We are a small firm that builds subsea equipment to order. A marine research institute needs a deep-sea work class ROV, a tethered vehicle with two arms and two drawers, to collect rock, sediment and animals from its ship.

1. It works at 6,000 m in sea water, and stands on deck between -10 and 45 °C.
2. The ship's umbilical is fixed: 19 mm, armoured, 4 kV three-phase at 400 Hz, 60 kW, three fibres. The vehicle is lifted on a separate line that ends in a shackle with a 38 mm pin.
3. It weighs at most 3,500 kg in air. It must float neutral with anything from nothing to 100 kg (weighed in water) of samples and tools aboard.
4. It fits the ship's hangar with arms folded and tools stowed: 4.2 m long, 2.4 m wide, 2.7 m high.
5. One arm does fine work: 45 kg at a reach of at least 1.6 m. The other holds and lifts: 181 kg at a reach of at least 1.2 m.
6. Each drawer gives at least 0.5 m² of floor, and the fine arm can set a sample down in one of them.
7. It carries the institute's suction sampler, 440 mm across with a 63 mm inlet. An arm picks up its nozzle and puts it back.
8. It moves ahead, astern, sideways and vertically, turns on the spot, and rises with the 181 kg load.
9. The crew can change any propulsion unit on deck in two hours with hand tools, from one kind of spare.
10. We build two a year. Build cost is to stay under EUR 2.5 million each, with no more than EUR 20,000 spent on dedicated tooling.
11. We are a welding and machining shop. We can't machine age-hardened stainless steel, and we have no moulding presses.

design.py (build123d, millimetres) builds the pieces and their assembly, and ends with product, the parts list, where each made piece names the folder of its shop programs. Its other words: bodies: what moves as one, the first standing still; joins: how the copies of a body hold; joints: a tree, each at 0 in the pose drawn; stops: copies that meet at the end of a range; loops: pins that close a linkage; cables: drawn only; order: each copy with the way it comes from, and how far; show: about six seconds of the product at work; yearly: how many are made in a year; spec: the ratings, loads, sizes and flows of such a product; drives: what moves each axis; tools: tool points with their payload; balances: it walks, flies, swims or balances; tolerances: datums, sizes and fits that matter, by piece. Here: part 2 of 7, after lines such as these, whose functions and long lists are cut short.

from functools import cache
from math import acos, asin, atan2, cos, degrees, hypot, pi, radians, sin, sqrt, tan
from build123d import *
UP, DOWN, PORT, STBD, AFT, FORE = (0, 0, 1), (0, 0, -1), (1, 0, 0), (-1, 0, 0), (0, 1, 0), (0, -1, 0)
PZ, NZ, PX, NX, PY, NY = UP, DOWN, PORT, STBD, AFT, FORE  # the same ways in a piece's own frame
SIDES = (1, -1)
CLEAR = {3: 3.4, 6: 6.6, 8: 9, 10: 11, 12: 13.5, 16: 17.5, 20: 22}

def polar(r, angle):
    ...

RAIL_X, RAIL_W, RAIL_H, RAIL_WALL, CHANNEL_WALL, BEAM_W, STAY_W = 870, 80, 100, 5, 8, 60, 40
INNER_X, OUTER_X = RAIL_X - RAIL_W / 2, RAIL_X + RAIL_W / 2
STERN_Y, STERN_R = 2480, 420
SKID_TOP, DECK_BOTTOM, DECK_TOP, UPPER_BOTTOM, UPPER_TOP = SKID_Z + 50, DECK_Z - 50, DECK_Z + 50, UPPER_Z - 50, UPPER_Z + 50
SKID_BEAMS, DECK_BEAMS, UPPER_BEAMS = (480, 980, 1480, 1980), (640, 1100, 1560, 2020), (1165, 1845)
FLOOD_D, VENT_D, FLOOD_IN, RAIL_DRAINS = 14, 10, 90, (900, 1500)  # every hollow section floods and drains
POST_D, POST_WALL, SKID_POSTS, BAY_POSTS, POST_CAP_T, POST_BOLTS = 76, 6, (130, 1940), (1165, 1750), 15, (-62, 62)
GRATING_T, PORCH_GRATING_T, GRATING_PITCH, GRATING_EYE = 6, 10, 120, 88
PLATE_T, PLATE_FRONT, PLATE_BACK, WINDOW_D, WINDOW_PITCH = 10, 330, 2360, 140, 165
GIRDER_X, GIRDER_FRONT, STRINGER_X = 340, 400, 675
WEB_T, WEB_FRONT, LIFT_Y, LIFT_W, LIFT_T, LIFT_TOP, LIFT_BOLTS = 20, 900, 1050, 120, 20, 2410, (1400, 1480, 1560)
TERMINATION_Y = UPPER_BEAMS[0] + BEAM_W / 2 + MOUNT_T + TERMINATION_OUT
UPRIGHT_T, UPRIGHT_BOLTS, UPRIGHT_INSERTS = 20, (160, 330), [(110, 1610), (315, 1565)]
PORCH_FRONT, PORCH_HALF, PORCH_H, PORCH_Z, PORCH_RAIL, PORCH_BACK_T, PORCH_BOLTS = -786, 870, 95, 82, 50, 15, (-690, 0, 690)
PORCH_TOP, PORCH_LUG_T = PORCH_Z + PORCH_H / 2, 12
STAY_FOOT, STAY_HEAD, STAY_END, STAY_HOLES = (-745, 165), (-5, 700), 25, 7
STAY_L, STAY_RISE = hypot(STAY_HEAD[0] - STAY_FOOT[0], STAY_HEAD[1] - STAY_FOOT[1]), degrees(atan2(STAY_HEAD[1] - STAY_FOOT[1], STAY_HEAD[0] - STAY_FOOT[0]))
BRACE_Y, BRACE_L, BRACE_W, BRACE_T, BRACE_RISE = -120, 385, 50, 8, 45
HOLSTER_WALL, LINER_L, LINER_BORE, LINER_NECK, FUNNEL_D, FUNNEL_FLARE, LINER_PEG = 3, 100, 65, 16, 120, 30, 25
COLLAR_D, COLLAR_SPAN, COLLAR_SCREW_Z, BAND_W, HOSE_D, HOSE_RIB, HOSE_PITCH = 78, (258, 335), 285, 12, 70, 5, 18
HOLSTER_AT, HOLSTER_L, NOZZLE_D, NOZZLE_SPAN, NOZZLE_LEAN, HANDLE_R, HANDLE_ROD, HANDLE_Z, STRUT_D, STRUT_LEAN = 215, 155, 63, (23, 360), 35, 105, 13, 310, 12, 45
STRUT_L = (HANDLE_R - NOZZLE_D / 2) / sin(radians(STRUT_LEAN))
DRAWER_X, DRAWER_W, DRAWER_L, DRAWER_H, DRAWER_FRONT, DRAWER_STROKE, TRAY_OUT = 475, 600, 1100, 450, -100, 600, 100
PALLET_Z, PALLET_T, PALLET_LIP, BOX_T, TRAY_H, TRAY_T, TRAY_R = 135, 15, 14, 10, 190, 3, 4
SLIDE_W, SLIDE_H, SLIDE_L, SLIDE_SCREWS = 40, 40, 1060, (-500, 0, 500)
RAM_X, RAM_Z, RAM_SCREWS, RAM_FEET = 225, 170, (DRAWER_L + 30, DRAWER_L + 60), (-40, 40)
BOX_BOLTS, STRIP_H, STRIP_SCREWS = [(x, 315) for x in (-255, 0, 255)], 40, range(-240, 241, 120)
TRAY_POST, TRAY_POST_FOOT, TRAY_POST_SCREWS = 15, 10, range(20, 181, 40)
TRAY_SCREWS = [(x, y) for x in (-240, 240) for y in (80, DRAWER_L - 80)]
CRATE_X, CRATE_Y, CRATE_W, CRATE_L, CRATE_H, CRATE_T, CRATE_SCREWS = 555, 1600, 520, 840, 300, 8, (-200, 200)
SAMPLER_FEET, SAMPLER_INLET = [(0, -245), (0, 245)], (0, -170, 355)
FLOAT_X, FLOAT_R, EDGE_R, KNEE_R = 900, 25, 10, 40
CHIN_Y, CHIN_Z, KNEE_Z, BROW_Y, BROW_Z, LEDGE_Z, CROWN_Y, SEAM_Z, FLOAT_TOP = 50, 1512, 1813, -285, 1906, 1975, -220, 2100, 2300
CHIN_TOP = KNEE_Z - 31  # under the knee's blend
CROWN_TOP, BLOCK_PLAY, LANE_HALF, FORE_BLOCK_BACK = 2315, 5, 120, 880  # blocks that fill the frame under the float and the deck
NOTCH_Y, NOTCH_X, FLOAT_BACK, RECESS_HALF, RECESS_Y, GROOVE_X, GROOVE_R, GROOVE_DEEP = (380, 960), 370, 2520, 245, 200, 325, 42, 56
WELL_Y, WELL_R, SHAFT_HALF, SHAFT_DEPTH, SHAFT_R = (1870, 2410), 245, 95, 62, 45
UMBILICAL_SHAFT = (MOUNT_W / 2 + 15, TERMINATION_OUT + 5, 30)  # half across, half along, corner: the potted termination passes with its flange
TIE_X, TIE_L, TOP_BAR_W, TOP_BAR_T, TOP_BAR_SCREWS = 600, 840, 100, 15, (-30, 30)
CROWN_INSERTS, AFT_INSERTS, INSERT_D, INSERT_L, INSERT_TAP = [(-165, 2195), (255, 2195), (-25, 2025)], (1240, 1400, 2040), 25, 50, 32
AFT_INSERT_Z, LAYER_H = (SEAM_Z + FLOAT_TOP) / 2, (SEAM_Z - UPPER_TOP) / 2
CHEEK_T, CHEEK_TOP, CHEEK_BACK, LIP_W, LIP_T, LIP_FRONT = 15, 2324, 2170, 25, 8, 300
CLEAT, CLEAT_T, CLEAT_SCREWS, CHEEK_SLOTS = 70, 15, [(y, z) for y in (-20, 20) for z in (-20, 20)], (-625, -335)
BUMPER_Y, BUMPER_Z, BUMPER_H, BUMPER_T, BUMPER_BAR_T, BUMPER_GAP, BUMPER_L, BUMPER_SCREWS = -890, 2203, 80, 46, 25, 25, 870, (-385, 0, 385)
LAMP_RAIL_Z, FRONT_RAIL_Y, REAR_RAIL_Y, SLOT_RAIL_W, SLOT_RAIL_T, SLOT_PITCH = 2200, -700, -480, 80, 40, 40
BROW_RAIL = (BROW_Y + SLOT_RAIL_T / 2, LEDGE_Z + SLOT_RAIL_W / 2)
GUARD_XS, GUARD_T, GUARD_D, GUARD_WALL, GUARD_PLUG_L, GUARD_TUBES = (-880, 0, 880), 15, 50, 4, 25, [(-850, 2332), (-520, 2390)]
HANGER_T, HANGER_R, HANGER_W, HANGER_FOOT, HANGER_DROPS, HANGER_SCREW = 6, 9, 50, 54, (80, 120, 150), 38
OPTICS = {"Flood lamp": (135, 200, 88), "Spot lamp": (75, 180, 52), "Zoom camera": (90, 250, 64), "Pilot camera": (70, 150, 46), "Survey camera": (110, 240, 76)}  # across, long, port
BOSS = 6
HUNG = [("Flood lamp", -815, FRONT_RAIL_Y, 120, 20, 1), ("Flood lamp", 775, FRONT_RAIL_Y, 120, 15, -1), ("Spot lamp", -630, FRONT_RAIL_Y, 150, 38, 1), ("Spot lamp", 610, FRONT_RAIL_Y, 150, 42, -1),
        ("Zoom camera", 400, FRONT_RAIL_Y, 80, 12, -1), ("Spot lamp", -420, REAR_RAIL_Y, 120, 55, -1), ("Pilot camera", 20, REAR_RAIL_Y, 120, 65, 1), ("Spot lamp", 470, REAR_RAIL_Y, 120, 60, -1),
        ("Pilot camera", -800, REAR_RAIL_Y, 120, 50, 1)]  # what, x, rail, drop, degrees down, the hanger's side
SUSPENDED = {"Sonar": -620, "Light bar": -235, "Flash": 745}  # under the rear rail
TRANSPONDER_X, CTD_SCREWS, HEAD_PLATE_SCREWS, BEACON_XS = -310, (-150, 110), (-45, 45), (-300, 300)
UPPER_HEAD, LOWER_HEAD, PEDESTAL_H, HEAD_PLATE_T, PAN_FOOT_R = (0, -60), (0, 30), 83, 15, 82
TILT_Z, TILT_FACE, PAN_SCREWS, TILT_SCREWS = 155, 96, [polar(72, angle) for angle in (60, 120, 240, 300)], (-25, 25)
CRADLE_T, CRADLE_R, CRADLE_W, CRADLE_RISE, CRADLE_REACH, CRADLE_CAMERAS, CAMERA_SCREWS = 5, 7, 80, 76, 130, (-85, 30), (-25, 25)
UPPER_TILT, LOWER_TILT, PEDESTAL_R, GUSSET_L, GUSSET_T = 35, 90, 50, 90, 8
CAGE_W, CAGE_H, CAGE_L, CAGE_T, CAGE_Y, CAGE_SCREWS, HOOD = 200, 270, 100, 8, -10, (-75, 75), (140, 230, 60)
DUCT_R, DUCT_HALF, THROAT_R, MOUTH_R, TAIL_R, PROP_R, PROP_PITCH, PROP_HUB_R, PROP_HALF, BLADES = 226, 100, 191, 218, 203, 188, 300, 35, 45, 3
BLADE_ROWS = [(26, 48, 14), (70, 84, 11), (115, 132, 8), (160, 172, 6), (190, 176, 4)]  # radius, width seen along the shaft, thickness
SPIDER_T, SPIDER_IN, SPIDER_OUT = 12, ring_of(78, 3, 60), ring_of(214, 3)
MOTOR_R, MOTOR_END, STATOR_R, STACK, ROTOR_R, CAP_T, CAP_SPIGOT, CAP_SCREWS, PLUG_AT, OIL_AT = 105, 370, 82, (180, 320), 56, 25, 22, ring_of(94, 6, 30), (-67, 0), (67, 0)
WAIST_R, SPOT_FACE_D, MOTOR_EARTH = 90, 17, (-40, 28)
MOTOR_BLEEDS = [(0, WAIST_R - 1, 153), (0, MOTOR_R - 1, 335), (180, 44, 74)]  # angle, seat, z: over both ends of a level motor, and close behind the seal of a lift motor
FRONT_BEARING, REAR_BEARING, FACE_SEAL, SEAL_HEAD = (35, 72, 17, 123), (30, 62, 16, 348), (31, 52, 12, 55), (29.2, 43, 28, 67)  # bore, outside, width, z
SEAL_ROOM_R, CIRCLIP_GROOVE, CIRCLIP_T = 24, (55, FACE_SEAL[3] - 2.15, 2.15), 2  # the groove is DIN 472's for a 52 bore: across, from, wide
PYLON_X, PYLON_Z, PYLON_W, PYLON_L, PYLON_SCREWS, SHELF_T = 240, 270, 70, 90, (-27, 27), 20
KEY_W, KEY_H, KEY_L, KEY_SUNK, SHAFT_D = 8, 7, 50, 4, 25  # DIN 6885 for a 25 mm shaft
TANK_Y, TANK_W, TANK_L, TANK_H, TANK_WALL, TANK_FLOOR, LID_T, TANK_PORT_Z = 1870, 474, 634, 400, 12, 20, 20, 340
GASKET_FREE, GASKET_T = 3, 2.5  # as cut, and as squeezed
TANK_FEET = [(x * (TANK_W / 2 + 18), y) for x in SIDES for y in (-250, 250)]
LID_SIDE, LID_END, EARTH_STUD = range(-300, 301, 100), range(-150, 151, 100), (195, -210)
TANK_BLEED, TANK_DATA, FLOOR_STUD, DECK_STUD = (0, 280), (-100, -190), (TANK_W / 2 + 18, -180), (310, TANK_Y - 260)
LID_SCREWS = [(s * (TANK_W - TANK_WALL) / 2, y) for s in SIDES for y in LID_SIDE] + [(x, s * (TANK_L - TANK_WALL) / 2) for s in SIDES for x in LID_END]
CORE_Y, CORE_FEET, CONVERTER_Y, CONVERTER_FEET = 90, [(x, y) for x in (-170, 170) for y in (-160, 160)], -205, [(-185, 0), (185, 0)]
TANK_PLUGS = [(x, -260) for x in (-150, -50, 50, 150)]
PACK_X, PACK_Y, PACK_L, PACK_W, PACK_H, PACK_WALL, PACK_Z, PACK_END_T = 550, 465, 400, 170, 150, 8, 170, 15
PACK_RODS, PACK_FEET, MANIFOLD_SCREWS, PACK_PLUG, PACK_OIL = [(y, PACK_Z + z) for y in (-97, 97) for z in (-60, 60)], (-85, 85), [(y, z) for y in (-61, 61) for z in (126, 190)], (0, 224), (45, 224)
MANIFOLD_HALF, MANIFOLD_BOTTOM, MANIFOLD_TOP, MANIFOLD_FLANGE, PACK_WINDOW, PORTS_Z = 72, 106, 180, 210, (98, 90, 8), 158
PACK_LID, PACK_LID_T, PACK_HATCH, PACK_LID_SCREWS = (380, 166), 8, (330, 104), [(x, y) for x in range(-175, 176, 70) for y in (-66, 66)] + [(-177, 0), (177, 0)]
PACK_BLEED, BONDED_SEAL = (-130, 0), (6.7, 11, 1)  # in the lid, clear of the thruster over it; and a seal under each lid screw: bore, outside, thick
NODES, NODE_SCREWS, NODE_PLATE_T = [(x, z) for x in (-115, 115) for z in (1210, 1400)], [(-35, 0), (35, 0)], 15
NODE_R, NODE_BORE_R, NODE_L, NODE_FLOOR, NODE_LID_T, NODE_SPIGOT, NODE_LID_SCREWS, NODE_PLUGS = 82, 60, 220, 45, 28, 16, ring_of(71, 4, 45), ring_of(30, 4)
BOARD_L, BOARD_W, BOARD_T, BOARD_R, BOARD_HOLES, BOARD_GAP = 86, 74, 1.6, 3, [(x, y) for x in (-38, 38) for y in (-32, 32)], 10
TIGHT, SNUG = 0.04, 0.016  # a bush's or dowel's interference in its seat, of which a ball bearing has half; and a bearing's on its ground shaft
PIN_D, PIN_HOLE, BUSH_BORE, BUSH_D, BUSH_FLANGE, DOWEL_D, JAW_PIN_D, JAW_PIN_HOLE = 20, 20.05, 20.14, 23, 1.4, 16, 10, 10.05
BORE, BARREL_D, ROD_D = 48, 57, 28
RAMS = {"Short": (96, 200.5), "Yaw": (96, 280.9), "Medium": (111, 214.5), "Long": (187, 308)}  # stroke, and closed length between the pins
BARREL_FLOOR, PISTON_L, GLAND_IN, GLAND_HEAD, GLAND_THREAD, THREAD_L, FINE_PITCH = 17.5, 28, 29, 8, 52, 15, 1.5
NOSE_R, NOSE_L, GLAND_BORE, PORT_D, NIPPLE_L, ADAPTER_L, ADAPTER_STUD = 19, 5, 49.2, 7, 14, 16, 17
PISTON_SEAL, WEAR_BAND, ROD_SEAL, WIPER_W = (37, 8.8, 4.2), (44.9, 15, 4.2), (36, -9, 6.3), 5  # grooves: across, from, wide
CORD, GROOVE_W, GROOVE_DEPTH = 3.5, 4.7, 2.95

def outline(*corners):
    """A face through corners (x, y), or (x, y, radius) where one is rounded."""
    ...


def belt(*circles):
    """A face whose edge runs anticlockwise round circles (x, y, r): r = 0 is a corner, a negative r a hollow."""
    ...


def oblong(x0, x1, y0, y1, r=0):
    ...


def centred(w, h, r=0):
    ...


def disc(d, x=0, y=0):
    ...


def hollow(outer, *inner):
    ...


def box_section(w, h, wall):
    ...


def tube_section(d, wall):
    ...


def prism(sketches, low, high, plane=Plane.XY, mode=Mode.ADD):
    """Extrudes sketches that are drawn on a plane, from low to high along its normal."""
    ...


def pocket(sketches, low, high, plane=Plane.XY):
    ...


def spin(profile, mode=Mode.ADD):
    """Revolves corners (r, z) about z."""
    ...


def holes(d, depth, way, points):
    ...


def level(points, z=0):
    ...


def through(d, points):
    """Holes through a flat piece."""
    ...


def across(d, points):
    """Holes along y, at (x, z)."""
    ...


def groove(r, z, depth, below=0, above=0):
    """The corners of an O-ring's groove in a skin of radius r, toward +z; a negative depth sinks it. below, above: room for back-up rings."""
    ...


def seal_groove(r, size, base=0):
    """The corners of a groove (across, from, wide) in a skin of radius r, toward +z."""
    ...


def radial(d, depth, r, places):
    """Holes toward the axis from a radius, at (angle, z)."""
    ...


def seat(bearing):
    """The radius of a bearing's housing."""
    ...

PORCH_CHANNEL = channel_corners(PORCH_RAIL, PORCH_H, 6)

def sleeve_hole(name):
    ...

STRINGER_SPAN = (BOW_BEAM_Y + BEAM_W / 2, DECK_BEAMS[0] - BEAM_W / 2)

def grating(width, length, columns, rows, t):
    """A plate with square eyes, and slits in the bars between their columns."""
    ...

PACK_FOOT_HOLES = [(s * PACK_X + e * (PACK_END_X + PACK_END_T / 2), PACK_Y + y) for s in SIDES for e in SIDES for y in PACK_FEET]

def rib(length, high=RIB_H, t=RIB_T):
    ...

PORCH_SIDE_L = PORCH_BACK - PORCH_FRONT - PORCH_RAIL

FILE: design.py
def make_porch_front():
    with BuildPart() as part:
        prism(outline(*PORCH_CHANNEL), -PORCH_HALF, PORCH_HALF)
    return part.part


def make_porch_side():
    with BuildPart() as part:
        prism(outline(*PORCH_CHANNEL), -PORCH_SIDE_L / 2, PORCH_SIDE_L / 2)
    return part.part


def make_porch_back():
    with BuildPart() as part:
        prism(centred(PORCH_BACK_T, PORCH_H), -PORCH_HALF, PORCH_HALF)
        holes(CLEAR[16], PORCH_BACK_T, PX, [(-PORCH_BACK_T / 2, 0, z) for z in PORCH_BOLTS])
    return part.part


def make_porch_grating():
    with BuildPart() as part:
        grating(2 * (PORCH_HALF - PORCH_RAIL), PORCH_SIDE_L, 13, 5, PORCH_GRATING_T)
    return part.part


def make_porch_lug():
    with BuildPart() as part:
        prism(belt((STAY_FOOT[0] - 36, PORCH_TOP, 0), (STAY_FOOT[0] + 60, PORCH_TOP, 0), (*STAY_FOOT, 24)), 0, PORCH_LUG_T)
        through(CLEAR[12], [STAY_FOOT])
    return part.part


def make_stay():
    with BuildPart() as part:
        prism(box_section(STAY_W, STAY_W, 4), -STAY_END, STAY_L + STAY_END)
        holes(sleeve_hole("Stay sleeve"), STAY_W, PX, [(-STAY_W / 2, 0, z) for z in (0, STAY_L)])
        across(9, [(0, STAY_L * (k + 1) / (STAY_HOLES + 1)) for k in range(STAY_HOLES)])
    return part.part


def make_stay_brace():
    with BuildPart() as part:
        prism(outline((0, 0), (-BRACE_W / sin(radians(BRACE_RISE)), 0), (polar(BRACE_L, 180 - BRACE_RISE)[0] - BRACE_W * sin(radians(BRACE_RISE)), polar(BRACE_L, BRACE_RISE)[1] - BRACE_W * cos(radians(BRACE_RISE)), 10), (*polar(BRACE_L, 180 - BRACE_RISE), 10)), 0, BRACE_T)
    return part.part


def make_holster():
    with BuildPart() as part:
        prism(tube_section(POST_D, HOLSTER_WALL), -POST_D, HOLSTER_L)
        split(bisect_by=Plane.XY.rotated((0, NOZZLE_LEAN, 0)))
        across(6, [(0, HOLSTER_L - LINER_PEG)])
    return part.part


NOZZLE_PROFILE = [(NOZZLE_D / 2 - 2, NOZZLE_SPAN[0]), (NOZZLE_D / 2 - 1.4, NOZZLE_SPAN[0]), (NOZZLE_D / 2, NOZZLE_SPAN[0] + 5), (NOZZLE_D / 2, NOZZLE_SPAN[1]), (NOZZLE_D / 2 - 2, NOZZLE_SPAN[1])]
LIP_SEAT, FUNNEL_H = (5, 10), (FUNNEL_D - LINER_BORE) / 2 / tan(radians(FUNNEL_FLARE))
LINER_R = POST_D / 2 - HOLSTER_WALL - 0.35
LINER_PROFILE = [(LINER_BORE / 2, -LINER_L), (LINER_R - 1, -LINER_L), (LINER_R, 2 - LINER_L), (LINER_R, 0), (POST_D / 2 + 3, 0), (POST_D / 2 + 3, LINER_NECK), (FUNNEL_D / 2 + 4, LINER_NECK + FUNNEL_H - 4), (FUNNEL_D / 2 + 4, LINER_NECK + FUNNEL_H),
                 (FUNNEL_D / 2, LINER_NECK + FUNNEL_H), (LINER_BORE / 2, LINER_NECK), (LINER_BORE / 2, LIP_SEAT[1]), (NOZZLE_D / 2 + 4, LIP_SEAT[1]), (NOZZLE_D / 2 + 4, LIP_SEAT[0]), (LINER_BORE / 2, LIP_SEAT[0])]
COLLAR_PROFILE = [(NOZZLE_D / 2 + 0.2, COLLAR_SPAN[0]), (COLLAR_D / 2 - 2, COLLAR_SPAN[0]), (COLLAR_D / 2, COLLAR_SPAN[0] + 2), (COLLAR_D / 2, COLLAR_SPAN[1] - 2), (COLLAR_D / 2 - 2, COLLAR_SPAN[1]), (NOZZLE_D / 2 + 0.2, COLLAR_SPAN[1])]


def make_holster_liner():  # a funnel over a clear bore; only the lip in its groove holds the nozzle
    with BuildPart() as part:
        spin(LINER_PROFILE)
        across(6.2, [(0, -LINER_PEG)])  # two set screws in the tube stand in it as pegs
    return part.part


def make_nozzle():
    with BuildPart() as part:
        spin(NOZZLE_PROFILE)
    return part.part


def make_nozzle_collar():
    with BuildPart() as part:
        spin(COLLAR_PROFILE)
        holes(6, 12, NX, [(COLLAR_D / 2, 0, COLLAR_SCREW_Z)])
    return part.part


def make_nozzle_ring():
    with BuildPart() as part:
        Torus(HANDLE_R, HANDLE_ROD / 2)
    return part.part


def make_nozzle_strut():
    with BuildPart() as part:
        prism(disc(STRUT_D), -STRUT_D, STRUT_L + STRUT_D)
        split(bisect_by=Plane.XY.rotated((0, 90 - STRUT_LEAN, 0)))
        split(bisect_by=Plane((0, 0, STRUT_L), z_dir=(sin(radians(STRUT_LEAN)), 0, -cos(radians(STRUT_LEAN)))))
    return part.part


# ======================================================================== drawers and crates
SLIDE_GROOVE = (PALLET_Z - SKID_TOP, PALLET_Z - SKID_TOP + PALLET_T + 1)
SLIDE_SECTION = [(-12, 0), (SLIDE_W - 12, 0), (SLIDE_W - 12, SLIDE_GROOVE[0]), (SLIDE_W - 12 - PALLET_LIP, SLIDE_GROOVE[0]), (SLIDE_W - 12 - PALLET_LIP, SLIDE_GROOVE[1]), (SLIDE_W - 14, SLIDE_GROOVE[1]), (SLIDE_W - 14, SLIDE_H), (-12, SLIDE_H)]
BOX_H, STRIP_HOLES = DRAWER_H - PALLET_T, [(x, (STRIP_H - PALLET_T) / 2) for x in STRIP_SCREWS]


def make_drawer_slide():
    with BuildPart() as part:
        prism(outline(*SLIDE_SECTION), -SLIDE_L / 2, SLIDE_L / 2)
        across(CLEAR[8], [(0, z) for z in SLIDE_SCREWS])
    return part.part


def pallet(side):
    half, tongue = DRAWER_W / 2 + PALLET_LIP, side * (RAM_X - DRAWER_X)
    prism([oblong(-half, half, 0, DRAWER_L, 6), oblong(tongue - 30, tongue + 30, DRAWER_L - 20, RAM_SCREWS[1] + 25, 10)], 0, PALLET_T)
    for y in RAM_SCREWS:
        with Locations(Plane((tongue, y, 0), z_dir=DOWN)):
            CounterSinkHole(CLEAR[10] / 2, 11.2, counter_sink_angle=90)


def make_box_pallet():
    with BuildPart() as part:
        pallet(1)
    return part.part


def make_tray_pallet():
    with BuildPart() as part:
        pallet(-1)
        through(6, TRAY_SCREWS)
    return part.part


def make_box_side():
    with BuildPart() as part:
        prism(oblong(BOX_T, DRAWER_L - BOX_T, 0, BOX_H), 0, BOX_T)
        through(20, [(100 + 130 * k + 65 * row, 190 + 70 * row) for k in range(7) for row in (0, 1)])  # drain holes
    return part.part


def make_box_end():
    with BuildPart() as part:
        prism(oblong(-DRAWER_W / 2, DRAWER_W / 2, 0, BOX_H), 0, BOX_T)
        through(CLEAR[10], BOX_BOLTS)
        through(6, STRIP_HOLES)
    return part.part


def make_box_strip():
    """Guards the seam between the box and its pallet."""
    with BuildPart() as part:
        prism(oblong(-DRAWER_W / 2 - PALLET_LIP, DRAWER_W / 2 + PALLET_LIP, -PALLET_T, STRIP_H - PALLET_T, 4), 0, BOX_T)
        through(CLEAR[6], STRIP_HOLES)
    return part.part


def make_box_divider():
    with BuildPart() as part:
        prism(oblong(BOX_T - DRAWER_W / 2, DRAWER_W / 2 - BOX_T, 0, BOX_H - 20), 0, BOX_T)
    return part.part


def folded(corners, t, r):
    """The section of a strip of thickness t whose outside runs through corners, turning left by right angles."""
    inner = []
    for k, corner in enumerate(corners):
        runs = [(Vector(*b) - Vector(*a)).normalized() for a, b in zip(corners[max(k - 1, 0):], corners[max(k - 1, 0) + 1:k + 2])]
        inner.append((corner[0] - t * sum(run.Y for run in runs), corner[1] + t * sum(run.X for run in runs)))
    return outline(corners[0], *[(*c, r + t) for c in corners[1:-1]], corners[-1], inner[-1], *[(*c, r) for c in inner[-2:0:-1]], inner[0])


TRAY_FOLD = [(-DRAWER_W / 2, TRAY_H), (-DRAWER_W / 2, 0), (DRAWER_W / 2, 0), (DRAWER_W / 2, TRAY_H)]
TRAY_END_T, TRAY_EYE, TRAY_POST_X = 6, (100, TRAY_H + 30), DRAWER_W / 2 - TRAY_T - TRAY_POST / 2
TRAY_END_HOLES = [(s * TRAY_POST_X, z) for s in SIDES for z in TRAY_POST_SCREWS]


def make_tray():
    with BuildPart() as part:
        prism(folded(TRAY_FOLD, TRAY_T, TRAY_R), TRAY_END_T, DRAWER_L - TRAY_END_T)
        holes(CLEAR[6], TRAY_T, PY, [(x, 0, y) for x, y in TRAY_SCREWS])
    return part.part


def make_tray_end():
    with BuildPart() as part:
        prism([oblong(-DRAWER_W / 2, DRAWER_W / 2, 0, TRAY_H, 5), disc(90, *TRAY_EYE)], 0, TRAY_END_T)
        through(48, [TRAY_EYE])  # a handle for the jaws
        through(CLEAR[6], TRAY_END_HOLES)
    return part.part


def make_tray_post():
    with BuildPart() as part:
        prism(centred(TRAY_POST, TRAY_POST), TRAY_POST_FOOT, TRAY_H)
        across(6, [(0, z) for z in TRAY_POST_SCREWS])
    return part.part


CRATE_HOLES = [(x, y - CRATE_Y) for x in CRATE_SCREWS for y in SKID_BEAMS[2:]]


def make_crate_floor():
    with BuildPart() as part:
        prism(centred(CRATE_W, CRATE_L), 0, CRATE_T)
        through(60, [(x, y) for x in (-110, 110) for y in (-300, -100, 100, 300)])
        through(CLEAR[8], CRATE_HOLES)
        through(8, SAMPLER_FEET)
    return part.part


def crate_wall(length, bars):
    step = (length - 40) / bars
    prism(oblong(-length / 2, length / 2, 0, CRATE_H), 0, CRATE_T)
    pocket([oblong(40 - length / 2 + k * step, 40 - length / 2 + (k + 1) * step - 40, 60, CRATE_H - 70, 8) for k in range(bars)], 0, CRATE_T)


def make_crate_side():
    with BuildPart() as part:
        crate_wall(CRATE_L - 2 * CRATE_T, 6)
    return part.part


def make_crate_end():
    with BuildPart() as part:
        crate_wall(CRATE_W, 4)
    return part.part


# ======================================================================== float
# Every block is routed from syntactic foam, glass microspheres in epoxy, of the density and depth rating above: its "grade" and its programs name that stock, and no other may be used.
def nose_plan(front, recess_y, grooved):
    """The plan of one of the three layers of the nose."""
    half = [(RECESS_HALF, recess_y, 110 if grooved else 45), (RECESS_HALF, front, 15)]
    if grooved:
        half += [(GROOVE_X - GROOVE_R, front, 12), (GROOVE_X - GROOVE_R, front + GROOVE_DEEP, GROOVE_R), (GROOVE_X + GROOVE_R, front + GROOVE_DEEP, GROOVE_R), (GROOVE_X + GROOVE_R, front, 12)]
    half += [(FLOAT_X, front, FLOAT_R), (FLOAT_X, NOTCH_Y[0], FLOAT_R)]
    return outline(*half, *[(-x, y, r) for x, y, r in half[::-1]])


def insert_holes(points, sides=SIDES):
    for s in sides:
        holes(INSERT_D, INSERT_L + 2, (-s, 0, 0), [(s * FLOAT_X, y, z) for y, z in points])


def make_float_chin():
    with BuildPart() as part:
        prism(nose_plan(CHIN_Y, RECESS_Y, True), CHIN_Z, CHIN_TOP)
        fillet(part.edges().group_by(Axis.Z)[0], EDGE_R)
        insert_holes(UPRIGHT_INSERTS)
    return part.part


def make_float_brow():
    with BuildPart() as part:
        prism(nose_plan(BROW_Y, RECESS_Y, True), CHIN_TOP, LEDGE_Z)
        pocket(outline((CHIN_Y, CHIN_TOP), (CHIN_Y, KNEE_Z, KNEE_R), (BROW_Y, BROW_Z), (BROW_Y, CHIN_TOP)), -FLOAT_X, FLOAT_X, Plane.YZ)
    return part.part


def make_float_crown():
    with BuildPart() as part:
        prism(nose_plan(CROWN_Y, CROWN_Y + 90, False), LEDGE_Z, CROWN_TOP)
        fillet(part.edges().group_by(Axis.Z)[-1], EDGE_R)
        insert_holes(CROWN_INSERTS)
    return part.part


def float_shaft(y, x, half, r):
    return (0, y + half), (x, y + half, r), (x, y - half, r), (0, y - half)


def aft_plan():
    """Half of the float behind the nose, with a side thruster's notch, the aft thruster's well, and shafts for the umbilical and the lift bar."""
    return outline((0, NOTCH_Y[0]), (NOTCH_X, NOTCH_Y[0]), (NOTCH_X, NOTCH_Y[1], 120), (FLOAT_X, NOTCH_Y[1], FLOAT_R), (FLOAT_X, FLOAT_BACK, STERN_R + 20), (0, FLOAT_BACK),
                   (0, WELL_Y[1]), (WELL_R, WELL_Y[1], 200), (WELL_R, WELL_Y[0], 200), (0, WELL_Y[0]),
                   *float_shaft(TERMINATION_Y, *UMBILICAL_SHAFT), *float_shaft(LIFT_Y, SHAFT_DEPTH, SHAFT_HALF, SHAFT_R))


def make_float_body():
    with BuildPart() as part:
        prism(aft_plan(), -LAYER_H / 2, LAYER_H / 2)
        through(25, [(TIE_X, y) for y in UPPER_BEAMS])
    return part.part


def make_float_top():
    with BuildPart() as part:
        prism(aft_plan(), (SEAM_Z - FLOAT_TOP) / 2, (FLOAT_TOP - SEAM_Z) / 2)
        through(25, [(TIE_X, y) for y in UPPER_BEAMS])
        insert_holes([(y, 0) for y in AFT_INSERTS], (1,))
    return part.part


FORE_BLOCK = (BLOCK_PLAY + BEAM_W / 2 - GIRDER_X, GIRDER_X - BEAM_W / 2 - BLOCK_PLAY, NOTCH_Y[0], FORE_BLOCK_BACK)
AFT_BLOCK = (INNER_X - BLOCK_PLAY - LANE_HALF, UPPER_BEAMS[1] - UPPER_BEAMS[0] - BEAM_W - 2 * BLOCK_PLAY)
DECK_BLOCK = (INNER_X - 2 * BLOCK_PLAY, DECK_BEAMS[1] - DECK_BEAMS[0] - BEAM_W - 2 * BLOCK_PLAY)


BOW_BLOCK = (255, STRINGER_X - BEAM_W / 2 - BLOCK_PLAY, STRINGER_SPAN[0] + BLOCK_PLAY, STRINGER_SPAN[1] - BLOCK_PLAY)
STERN_BLOCK = (105, 475, DECK_BEAMS[-1] + BEAM_W / 2 + BLOCK_PLAY, PLATE_BACK - BLOCK_PLAY)


def make_bow_block():  # beside the hoses' well, with ways for a valve pack's screws
    with BuildPart() as part:
        prism(oblong(*BOW_BLOCK, FLOAT_R), 0, RAIL_H)
        through(25, [(x, y) for x, y in PACK_FOOT_HOLES if BOW_BLOCK[0] < x < BOW_BLOCK[1]])
    return part.part


def make_fore_block():  # between the girders
    with BuildPart() as part:
        prism(oblong(*FORE_BLOCK, FLOAT_R), 0, RAIL_H)
    return part.part


def make_aft_block():  # inside the upper hoop
    with BuildPart() as part:
        prism(centred(*AFT_BLOCK, FLOAT_R), 0, RAIL_H)
    return part.part


def make_stern_block():  # beside the Doppler log
    with BuildPart() as part:
        prism(oblong(*STERN_BLOCK, FLOAT_R), 0, RAIL_H)
    return part.part


def make_deck_block():  # between the deck's beams
    with BuildPart() as part:
        prism(centred(*DECK_BLOCK, FLOAT_R), 0, RAIL_H)
    return part.part


INSERT_PROFILE = [(0, -INSERT_L), (INSERT_D / 2 - 1.2, -INSERT_L), (INSERT_D / 2 - 0.2, 1 - INSERT_L), (INSERT_D / 2 - 0.2, 0), (22, 0), (22, OUTER_X - FLOAT_X), (0, OUTER_X - FLOAT_X)]


def make_float_insert():
    with BuildPart() as part:
        spin(INSERT_PROFILE)
        holes(12, INSERT_TAP, NZ, [(0, 0, OUTER_X - FLOAT_X)])
    return part.part


def make_top_bar():
    with BuildPart() as part:
        prism(centred(TOP_BAR_W, TOP_BAR_T), -OUTER_X, OUTER_X)
        across(CLEAR[16], [(0, s * TIE_X) for s in SIDES])
        across(12, [(0, x) for x in BEACON_XS])
        for s in SIDES:
            holes(8, 22, (0, 0, -s), [(y, 0, s * OUTER_X) for y in TOP_BAR_SCREWS])
    return part.part


# ======================================================================== light rack
CHEEK_SCREWS = ([(y + dy, LAMP_RAIL_Z) for y in (FRONT_RAIL_Y, REAR_RAIL_Y) for dy in (-SLOT_PITCH / 2, SLOT_PITCH / 2)] + [(BROW_RAIL[0], BROW_RAIL[1] + dz) for dz in (-SLOT_PITCH / 2, SLOT_PITCH / 2)]
                + [(BUMPER_Y + BUMPER_BAR_T / 2, BUMPER_Z + dz) for dz in (-20, 20)] + [(y + dy, FLOAT_TOP + TOP_BAR_T / 2) for y in UPPER_BEAMS for dy in TOP_BAR_SCREWS])
CLEATS = [(BUMPER_Y + BUMPER_BAR_T + CLEAT / 2 + 0.5, BUMPER_Z)] + [(REAR_RAIL_Y + s * (SLOT_RAIL_W + CLEAT + 1) / 2, LAMP_RAIL_Z) for s in SIDES]
CLEAT_HOLES = [(y + dy, z + dz) for y, z in CLEATS for dy, dz in CLEAT_SCREWS]
CHEEK_INSERTS = CROWN_INSERTS + [(y, AFT_INSERT_Z) for y in AFT_INSERTS]


def make_cheek():
    with BuildPart() as part:
        prism(outline((-905, 2250, 8), (-905, 2160, 8), (-30, 1872, 12), (25, 1895, 12), (25, 2148, 30), (385, 2148, 20), (410, 2232, 20), (1040, 2232, 20), (1070, 2148, 20), (1490, 2148, 20), (1520, 2232, 20),
                      (1900, 2232, 20), (1930, 2148, 20), (CHEEK_BACK, 2148, 20), (CHEEK_BACK, CHEEK_TOP), (-330, CHEEK_TOP, 60), (-620, 2258, 60)), 0, CHEEK_T)
        pocket([Pos(y, LAMP_RAIL_Z) * centred(12, 50, 4) for y in CHEEK_SLOTS], 0, CHEEK_T)
        through(CLEAR[8], CHEEK_SCREWS + CLEAT_HOLES)
        through(CLEAR[12], CHEEK_INSERTS)
    return part.part


def make_cheek_cleat():
    """Backs the end of the bumper bar or of a lamp rail against a knock."""
    with BuildPart() as part:
        prism(centred(CLEAT, CLEAT, 5), 0, CLEAT_T)
        through(8, CLEAT_SCREWS)
    return part.part


def make_cheek_lip():
    with BuildPart() as part:
        prism(centred(LIP_W, LIP_T), LIP_FRONT, CHEEK_BACK)
    return part.part


BUMPER_XS = [s * (BUMPER_GAP + BUMPER_L / 2) for s in SIDES]

def make_bumper_bar():
    with BuildPart() as part:
        prism(centred(BUMPER_BAR_T, BUMPER_H), -OUTER_X, OUTER_X)
        holes(8, BUMPER_BAR_T, PX, [(-BUMPER_BAR_T / 2, y, x + dx) for x in BUMPER_XS for dx in BUMPER_SCREWS for y in (-20, 20)])
        for s in SIDES:
            holes(8, 22, (0, 0, -s), [(0, y, s * OUTER_X) for y in (-20, 20)])
    return part.part


def make_bumper():
    with BuildPart() as part:
        prism(centred(BUMPER_T, BUMPER_H, 4), -BUMPER_L / 2, BUMPER_L / 2)
        for d, depth in ((CLEAR[8], BUMPER_T), (22, 22)):
            holes(d, depth, PX, [(-BUMPER_T / 2, y, z) for z in BUMPER_SCREWS for y in (-20, 20)])
    return part.part


def slot_rail_corners():
    """A 40 x 80 extrusion with six tee slots."""
    tee = [(-4.2, 0), (-4.2, 4), (-8, 4), (-8, 8), (-4.2, 12), (4.2, 12), (8, 8), (8, 4), (4.2, 4), (4.2, 0)]
    w, t = SLOT_RAIL_W / 2, SLOT_RAIL_T / 2
    half = [(-w, -t)] + [(x + u, v - t) for x in (-SLOT_PITCH / 2, SLOT_PITCH / 2) for u, v in tee] + [(w, -t)] + [(w - v, u) for u, v in tee]
    return half + [(-x, -y) for x, y in half]


def slot_rail(tapped, plain):
    prism(outline(*slot_rail_corners()), -OUTER_X, OUTER_X)
    for s in SIDES:
        holes(8, 22, (0, 0, -s), [(x, 0, s * OUTER_X) for x in (-SLOT_PITCH / 2, SLOT_PITCH / 2)])
    if tapped:
        holes(8, 20, PY, [(0, -SLOT_RAIL_T / 2, z) for z in tapped])
    across(CLEAR[8], [(0, z) for z in plain])


def hanger_face(name, x, side):
    return x + side * (OPTICS[name][0] / 2 + BOSS)


def hanger_screws(rail):
    return [hanger_face(name, x, side) + side * HANGER_SCREW for name, x, y, _, _, side in HUNG if y == rail]


def make_front_lamp_rail():
    with BuildPart() as part:
        slot_rail(hanger_screws(FRONT_RAIL_Y), [*GUARD_XS, TRANSPONDER_X])
    return part.part


def make_rear_lamp_rail():
    with BuildPart() as part:
        slot_rail(hanger_screws(REAR_RAIL_Y), [*GUARD_XS, *SUSPENDED.values()])
    return part.part


def make_brow_rail():
    with BuildPart() as part:
        slot_rail([], CTD_SCREWS)
    return part.part


def guard_bracket(hole):
    foot, step = LAMP_RAIL_Z + SLOT_RAIL_T / 2, BUMPER_Z + BUMPER_H / 2 + 3
    prism(belt((BUMPER_Y, step, 0), (BUMPER_Y + 40, step, 0), (BUMPER_Y + 60, foot, 0), (REAR_RAIL_Y + 70, foot, 0), (*GUARD_TUBES[1], 42), (*GUARD_TUBES[0], 42)), 0, GUARD_T)
    pocket(outline((-790, 2262, 15), (-500, 2262, 15), (-580, 2370, 25), (-780, 2335, 15)), 0, GUARD_T)
    through(hole, GUARD_TUBES)
    holes(8, 22, PY, [(y, foot, GUARD_T / 2) for y in (FRONT_RAIL_Y, REAR_RAIL_Y)])


def make_guard_bracket():
    with BuildPart() as part:
        guard_bracket(GUARD_D + 0.1)
    return part.part


def make_guard_end():
    with BuildPart() as part:
        guard_bracket(CLEAR[12])
    return part.part


GUARD_HALF, GUARD_PLUG_D = GUARD_XS[-1] - GUARD_T / 2, GUARD_D - 2 * GUARD_WALL - 0.2


def make_guard_tube():
    with BuildPart() as part:
        prism(tube_section(GUARD_D, GUARD_WALL), -GUARD_HALF, GUARD_HALF)
        holes(VENT_D, GUARD_D / 2, PY, [(0, -GUARD_D / 2, s * (GUARD_HALF - FLOOD_IN)) for s in SIDES])
    return part.part


def make_guard_plug():
    with BuildPart() as part:
        prism(disc(GUARD_PLUG_D), -GUARD_PLUG_L, 0)
        through(12, [(0, 0)])
    return part.part


HANGER_FOLD = [(HANGER_FOOT, 0), (0, 0), (0, -HANGER_DROPS[-1] - 18)]


def make_hanger():
    with BuildPart() as part:
        prism(folded(HANGER_FOLD, HANGER_T, HANGER_R), -HANGER_W / 2, HANGER_W / 2)
        holes(CLEAR[8], HANGER_T, NY, [(HANGER_SCREW, 0, 0)])
        holes(CLEAR[8], HANGER_T, PX, [(0, -drop, 0) for drop in HANGER_DROPS])
    return part.part


def make_head_plate():
    with BuildPart() as part:
        prism(belt((-60, BROW_Y + 10, 10), (60, BROW_Y + 10, 10), (*UPPER_HEAD, PAN_FOOT_R + 3)), 0, HEAD_PLATE_T)
        through(CLEAR[8], [(x, BROW_RAIL[0]) for x in HEAD_PLATE_SCREWS])
        through(6, [(UPPER_HEAD[0] + x, UPPER_HEAD[1] + y) for x, y in PAN_SCREWS])
    return part.part


PEDESTAL_PROFILE = [(42, 0), (PEDESTAL_R, 0), (PEDESTAL_R, PEDESTAL_H - 15), (PAN_FOOT_R, PEDESTAL_H - 15), (PAN_FOOT_R, PEDESTAL_H), (42, PEDESTAL_H)]


def make_pedestal():
    with BuildPart() as part:
        spin(PEDESTAL_PROFILE)
        through(6, PAN_SCREWS)
    return part.part


def make_pedestal_gusset():
    with BuildPart() as part:
        rib(GUSSET_L, PEDESTAL_H - 15, GUSSET_T)
    return part.part


CRADLE_FOLD = [(TILT_FACE + CRADLE_T, -40), (TILT_FACE + CRADLE_T, CRADLE_RISE), (-CRADLE_REACH, CRADLE_RISE)]


def make_camera_cradle():
    with BuildPart() as part:
        prism(folded(CRADLE_FOLD, CRADLE_T, CRADLE_R), -CRADLE_W / 2, CRADLE_W / 2)
        holes(CLEAR[8], CRADLE_T, PX, [(TILT_FACE, 0, z) for z in TILT_SCREWS])
        holes(CLEAR[8], CRADLE_T, NY, [(x, CRADLE_RISE, z) for x in CRADLE_CAMERAS for z in CAMERA_SCREWS])
    return part.part


def make_camera_cage():
    with BuildPart() as part:
        prism(box_section(CAGE_W, CAGE_H, CAGE_T), -CAGE_L / 2, CAGE_L / 2)
        across(CLEAR[8], [(x, 0) for x in CAGE_SCREWS])
        holes(CLEAR[8], CAGE_T, PY, [(0, -CAGE_H / 2, z) for z in CAMERA_SCREWS])
    return part.part


# ======================================================================== thrusters
DUCT_PROFILE = [(DUCT_R, -DUCT_HALF), (DUCT_R, DUCT_HALF), (TAIL_R, DUCT_HALF), (THROAT_R, 50, 160), (THROAT_R, -50, 130), (MOUTH_R, -DUCT_HALF)]


def make_duct():
    with BuildPart() as part:
        spin(DUCT_PROFILE)
        holes(8, 24, NZ, level(SPIDER_OUT, DUCT_HALF))
    return part.part


def make_spider():
    with BuildPart() as part:
        prism([disc(176)] + [Rot(0, 0, degrees(atan2(y, x))) * oblong(0, hypot(x, y) + 11, -11, 11, 8) for x, y in SPIDER_OUT], 0, SPIDER_T)
        through(130.4, [(0, 0)])
        through(CLEAR[8], SPIDER_IN + SPIDER_OUT)
    return part.part


def blade_slope(r):
    return PROP_PITCH / (2 * pi * max(r, 45))


def blade_sections():
    """A blade's sections, flat and square to its radius."""
    faces = []
    for r, width, thick in BLADE_ROWS:
        slope, y = blade_slope(r), width / 2
        lower = [(-y, -y * slope - 1.5), (-y / 2, -y * slope / 2 - thick / 2), (y / 2, y * slope / 2 - thick / 2), (y, y * slope - 1.5)]
        faces.append(Plane.YZ.offset(r) * outline(*lower, *[(-u, -v) for u, v in lower]))
    return faces


def propeller_blank():
    """The casting, before its hub is bored."""
    with BuildPart() as blade:
        loft(blade_sections())
        prism(belt((0, -20, 5), (146, -48, 34), (PROP_R - 150, 0, 150), (146, 48, 34), (0, 20, 5)), -80, 80, mode=Mode.INTERSECT)
    with BuildPart() as part:
        spin([(0, -PROP_HALF), (PROP_HUB_R - 12, -PROP_HALF), (PROP_HUB_R, -PROP_HALF + 14, 12), (PROP_HUB_R, PROP_HALF), (0, PROP_HALF)])
        with PolarLocations(0, BLADES):
            add(blade.part)
    return part.part


KEYWAY_TO = SHAFT_D / 2 + KEY_H - KEY_SUNK + 0.3


def make_propeller():
    with BuildPart() as part:
        add(propeller_blank())
        through(SHAFT_D, [(0, 0)])
        pocket(oblong(0, KEYWAY_TO, -KEY_W / 2, KEY_W / 2), -PROP_HALF, PROP_HALF)
    return part.part


SPIDER_SEAT = DUCT_HALF + SPIDER_T
HOUSING_PROFILE = [(FACE_SEAL[1] / 2 + 0.5, 48), (36, 48), (65, DUCT_HALF - 6), (65, SPIDER_SEAT), (88, SPIDER_SEAT), (WAIST_R, SPIDER_SEAT + 4), (WAIST_R, PYLON_Z - PYLON_L / 2 - 15), (MOTOR_R, PYLON_Z - PYLON_L / 2 - 2), (MOTOR_R, MOTOR_END), (STATOR_R + 1, MOTOR_END), (STATOR_R, MOTOR_END - 3), (STATOR_R, STACK[0]), (STATOR_R - 3, STACK[0]),
                   (STATOR_R - 3, 145), (FRONT_BEARING[1] / 2 + 1, 145), (seat(FRONT_BEARING), 144), (seat(FRONT_BEARING), FRONT_BEARING[3]), (SEAL_ROOM_R + 3, FRONT_BEARING[3]), (SEAL_ROOM_R + 3, FRONT_BEARING[3] - 3),
                   (SEAL_ROOM_R, FRONT_BEARING[3] - 3), (SEAL_ROOM_R, SEAL_HEAD[3]), (FACE_SEAL[1] / 2, SEAL_HEAD[3]), *seal_groove(FACE_SEAL[1] / 2, CIRCLIP_GROOVE)[::-1], (FACE_SEAL[1] / 2, 49.5)]


def make_motor_housing():
    """The seal's seat lies between a shoulder and a circlip."""
    with BuildPart() as part:
        spin(HOUSING_PROFILE)
        holes(8, 20, NZ, level(CAP_SCREWS, MOTOR_END))
        holes(8, 18, PZ, level(SPIDER_IN, SPIDER_SEAT))
        holes(12, 21, NX, [(MOTOR_R, 0, PYLON_Z + z) for z in PYLON_SCREWS])
        for angle, r, z in MOTOR_BLEEDS:
            for hole in radial(8, 25, r, [(angle, z)]) + radial(SPOT_FACE_D, 20, r + 20, [(angle, z)]):
                holes(*hole)
    return part.part


CAP_SEAL_Z = -CAP_SPIGOT / 2
CAP_PROFILE = [(0, 2), (26, 2), (26, REAR_BEARING[2] - CAP_SPIGOT + 0.4), (seat(REAR_BEARING), REAR_BEARING[2] - CAP_SPIGOT + 0.4), (seat(REAR_BEARING), 0.5 - CAP_SPIGOT), (REAR_BEARING[1] / 2 + 0.5, -CAP_SPIGOT), (STATOR_R - 1, -CAP_SPIGOT),
               (STATOR_R - 0.04, 1 - CAP_SPIGOT), *groove(STATOR_R - 0.04, CAP_SEAL_Z, 0.04 - GROOVE_DEPTH), (STATOR_R - 0.04, 0), (MOTOR_R, 0), (MOTOR_R, CAP_T - 3), (MOTOR_R - 3, CAP_T), (0, CAP_T)]


def plug_holes(points, top, thick):
    """Tapped seats for bulkhead connectors, and the way for their wires."""
    holes(16, min(thick, 20), NZ, level(points, top))
    if thick > 20:
        through(10, points)


def oil_port(point, top, thick):
    """A tapped seat for a hose adapter or a bleed screw, and the way for its oil."""
    holes(8, min(thick, 21), NZ, level([point], top))
    if thick > 21:
        through(5, [point])


def make_motor_cap():
    with BuildPart() as part:
        spin(CAP_PROFILE)
        through(CLEAR[8], CAP_SCREWS)
        plug_holes([PLUG_AT], CAP_T, CAP_T + CAP_SPIGOT)
        oil_port(OIL_AT, CAP_T, CAP_T + CAP_SPIGOT)
        holes(6, 16, PZ, level([MOTOR_EARTH], -CAP_SPIGOT))
    return part.part


SHAFT_THREAD = (-PROP_HALF - 30, -PROP_HALF)
FRONT_SEAT, REAR_SEAT = [(bearing[0] + SNUG) / 2 for bearing in (FRONT_BEARING, REAR_BEARING)]
SHAFT_PROFILE = [(0, SHAFT_THREAD[0]), (8.2, SHAFT_THREAD[0]), (10, SHAFT_THREAD[0] + 1.8), (10, SHAFT_THREAD[1]), (8.2, SHAFT_THREAD[1]), (8.2, 5 - PROP_HALF), (SHAFT_D / 2 - 0.5, 5 - PROP_HALF), (SHAFT_D / 2 - 0.01, 5.5 - PROP_HALF), (SHAFT_D / 2 - 0.01, PROP_HALF),
                 (14.5, PROP_HALF), (15, PROP_HALF + 1.5), (15, SEAL_HEAD[3] + SEAL_HEAD[2]), (17, SEAL_HEAD[3] + SEAL_HEAD[2]), (17, FRONT_BEARING[3] - 1), (FRONT_SEAT, FRONT_BEARING[3] - 0.5), (FRONT_SEAT, 140), (21.5, 140), (21.5, STACK[0]), (20, STACK[0]), (20, STACK[1] + 1), (18, STACK[1] + 3), (18, REAR_BEARING[3]),
                 (REAR_SEAT, REAR_BEARING[3]), (REAR_SEAT, REAR_BEARING[3] + REAR_BEARING[2] - 0.5), (14.5, REAR_BEARING[3] + REAR_BEARING[2]), (0, REAR_BEARING[3] + REAR_BEARING[2])]


def make_propeller_shaft():
    with BuildPart() as part:
        spin(SHAFT_PROFILE)
        pocket(centred(KEY_W, KEY_L, KEY_W / 2), SHAFT_D / 2 - KEY_SUNK, SHAFT_D, Plane.YZ)
    return part.part


def make_pylon():
    with BuildPart() as part:
        prism(oblong(MOTOR_R - 8, PYLON_X, -PYLON_W / 2, PYLON_W / 2), -PYLON_L / 2, PYLON_L / 2)
        through(2 * MOTOR_R, [(0, 0)])
        holes(CLEAR[12], PYLON_X, NX, [(PYLON_X, 0, z) for z in PYLON_SCREWS])
    return part.part


# ======================================================================== tank, valve packs and nodes
def make_tank_floor():
    with BuildPart() as part:
        prism(centred(TANK_W + 70, TANK_L + 20, 15), 0, TANK_FLOOR)
        through(CLEAR[8], TANK_FEET)
        through(8, [FLOOR_STUD])
        holes(8, 15, NZ, level([(x, CORE_Y + y) for x, y in CORE_FEET] + [(x, CONVERTER_Y + y) for x, y in CONVERTER_FEET], TANK_FLOOR))
    return part.part


def tank_wall(length, screws):
    prism(oblong(-length / 2, length / 2, 0, TANK_H), 0, TANK_WALL)
    holes(6, 18, NY, [(x, TANK_H, TANK_WALL / 2) for x in screws])


def make_tank_side():
    with BuildPart() as part:
        tank_wall(TANK_L, LID_SIDE)
        oil_port((0, TANK_PORT_Z), TANK_WALL, TANK_WALL)
    return part.part


def make_tank_end():
    with BuildPart() as part:
        tank_wall(TANK_W - 2 * TANK_WALL, LID_END)
    return part.part


def make_tank_gasket():
    with BuildPart() as part:
        prism(box_section(TANK_W + 4, TANK_L + 4, TANK_WALL + 4), 0, GASKET_FREE)
        through(CLEAR[6], LID_SCREWS)
    return part.part


def make_tank_lid():
    with BuildPart() as part:
        prism(centred(TANK_W + 10, TANK_L + 10, 8), 0, LID_T)
        through(CLEAR[6], LID_SCREWS)
        through(20, TANK_PLUGS)
        plug_holes([TANK_DATA], LID_T, LID_T)
        holes(8, 16, NZ, level([EARTH_STUD], LID_T))
        oil_port(TANK_BLEED, LID_T, LID_T)
    return part.part


def make_pack_case():
    with BuildPart() as part:
        prism(box_section(PACK_W, PACK_H, PACK_WALL), -PACK_L / 2, PACK_L / 2)
        pocket(centred(*PACK_HATCH[::-1], 10), -PACK_H / 2, PACK_WALL - PACK_H / 2, Plane.XZ)
        holes(6, PACK_WALL, NY, [(y, PACK_H / 2, x) for x, y in PACK_LID_SCREWS])
    return part.part


def make_pack_lid():
    """Gives access to the boards and coils. Its underside is the top of the oil, where the pack is bled."""
    with BuildPart() as part:
        prism(centred(*PACK_LID, 8), 0, PACK_LID_T)
        through(CLEAR[6], PACK_LID_SCREWS)
        oil_port(PACK_BLEED, PACK_LID_T, PACK_LID_T)
    return part.part


def make_lid_gasket():
    with BuildPart() as part:
        prism(hollow(centred(*PACK_LID, 8), centred(*PACK_HATCH, 10)), 0, GASKET_FREE)
        through(CLEAR[6], PACK_LID_SCREWS)
    return part.part


def make_pack_gasket():
    with BuildPart() as part:
        prism(box_section(PACK_W + 4, PACK_H + 4, PACK_WALL + 4), 0, GASKET_FREE)
    return part.part


def manifold_window(play=0):
    w, h, r = PACK_WINDOW
    return Pos(0, PORTS_Z) * centred(w - 2 * play, h - 2 * play, r)


def make_manifold_gasket():
    with BuildPart() as part:
        prism(hollow(oblong(-MANIFOLD_HALF, MANIFOLD_HALF, MANIFOLD_BOTTOM, MANIFOLD_FLANGE), manifold_window()), 0, GASKET_FREE)
        through(CLEAR[8], MANIFOLD_SCREWS)
    return part.part


def pack_end():
    prism(outline((-112, 0), (-60, 0), (-60, 65, 20), (60, 65, 20), (60, 0), (112, 0), (112, PACK_Z + 85, 12), (-112, PACK_Z + 85, 12)), 0, PACK_END_T)
    holes(8, 20, PY, [(x, 0, PACK_END_T / 2) for x in PACK_FEET])


def make_pack_port_plate():
    with BuildPart() as part:
        pack_end()
        through(CLEAR[8], PACK_RODS)
        through(CLEAR[8], MANIFOLD_SCREWS)
        pocket(manifold_window(), 0, PACK_END_T)  # the manifold's hose ports show here
        oil_port(PACK_OIL, PACK_END_T, PACK_END_T)
        plug_holes([PACK_PLUG], PACK_END_T, PACK_END_T)
    return part.part


def make_pack_cover():
    with BuildPart() as part:
        pack_end()
        through(CLEAR[8], PACK_RODS)
    return part.part


NODE_PROFILE = [(0, 0), (NODE_R - 3, 0), (NODE_R, 3), (NODE_R, NODE_L), (NODE_BORE_R + 1, NODE_L), (NODE_BORE_R, NODE_L - 3), (NODE_BORE_R, NODE_FLOOR), (0, NODE_FLOOR)]
NODE_LID_PROFILE = [(0, -NODE_SPIGOT), (NODE_BORE_R - 1, -NODE_SPIGOT), (NODE_BORE_R - 0.04, 1 - NODE_SPIGOT), *groove(NODE_BORE_R - 0.04, -NODE_SPIGOT / 2, 0.04 - GROOVE_DEPTH), (NODE_BORE_R - 0.04, 0), (NODE_R, 0), (NODE_R, NODE_LID_T - 3), (NODE_R - 3, NODE_LID_T), (0, NODE_LID_T)]


def make_node_bottle():
    with BuildPart() as part:
        spin(NODE_PROFILE)
        holes(8, 20, PZ, level(NODE_SCREWS))
        holes(6, 16, NZ, level(NODE_LID_SCREWS, NODE_L))
    return part.part


def make_node_lid():
    with BuildPart() as part:
        spin(NODE_LID_PROFILE)
        through(CLEAR[6], NODE_LID_SCREWS)
        plug_holes(NODE_PLUGS, NODE_LID_T, NODE_LID_T + NODE_SPIGOT)
        holes(3, 11, PZ, level(BOARD_HOLES, -NODE_SPIGOT))
    return part.part


def make_switch_board():
    with BuildPart() as part:
        prism(centred(BOARD_L, BOARD_W, BOARD_R), 0, BOARD_T)
        through(3.2, BOARD_HOLES)
    return part.part


# ======================================================================== cylinders and pins
# 420 would pit bare in sea water: pins and crossheads are sealed with nickel under hard chrome, and the cranks that run on them with nickel alone; only threads are masked.
def barrel_end(stroke):
    return BARREL_FLOOR + stroke + PISTON_L + GLAND_IN


def barrel_profile(stroke):
    """The bore is wider from the mouth to the rod end's port, so that the piston's seal passes the port unsqueezed."""
    end, r = barrel_end(stroke), BARREL_D / 2
    return [(0, -20), (r - 4, -20), (r, -16), (r, end), (GLAND_THREAD / 2, end), (GLAND_THREAD / 2, end - THREAD_L), (GLAND_THREAD / 2 + 0.3, end - THREAD_L), (GLAND_THREAD / 2 + 0.3, end - THREAD_L - 4), (GLAND_THREAD / 2 - 0.54 * FINE_PITCH, end - THREAD_L - 4),
            (GLAND_BORE / 2, end - THREAD_L - 5), (GLAND_BORE / 2, end - GLAND_IN - PORT_D), (BORE / 2, end - GLAND_IN - PORT_D - 1.5), (BORE / 2, BARREL_FLOOR), (0, BARREL_FLOOR)]


def barrel_ports(stroke):
    return [(BARREL_D / 2, 0, z) for z in (BARREL_FLOOR + 4, barrel_end(stroke) - GLAND_IN - 3)]


def barrel(stroke):
    spin(barrel_profile(stroke))
    across(BUSH_D, [(0, 0)])
    holes(PORT_D, 10, NX, barrel_ports(stroke))


def make_short_barrel():
    with BuildPart() as part:
        barrel(RAMS["Short"][0])
    return part.part


def make_medium_barrel():
    with BuildPart() as part:
        barrel(RAMS["Medium"][0])
    return part.part


def make_long_barrel():
    with BuildPart() as part:
        barrel(RAMS["Long"][0])
    return part.part


PISTON_R, ROD_R = BORE / 2 - 0.2, ROD_D / 2 - 0.03  # the piston rides on its wear band


def wiper_groove(rod, z):
    """The corners of a wiper's groove in a bore, toward -z, from the mouth's relief."""
    return [(rod / 2 + 0.75, z + WIPER_W), *seal_groove(rod / 2, (rod + 8, z, WIPER_W))[-2::-1]]


def rod_profile(closed):
    """The piston's two noses leave the oil a way in at each end of the stroke."""
    low, high = BARREL_FLOOR - closed, BARREL_FLOOR - closed + PISTON_L
    return [(0, low), (NOSE_R, low), (NOSE_R, low + NOSE_L), (PISTON_R - 1, low + NOSE_L), (PISTON_R, low + NOSE_L + 1), *seal_groove(PISTON_R, PISTON_SEAL, low), *seal_groove(PISTON_R, WEAR_BAND, low), (PISTON_R, high - NOSE_L),
            (NOSE_R, high - NOSE_L), (NOSE_R, high), (ROD_R, high), (ROD_R, 14), (ROD_D / 2 - 2, 17), (0, 17)]
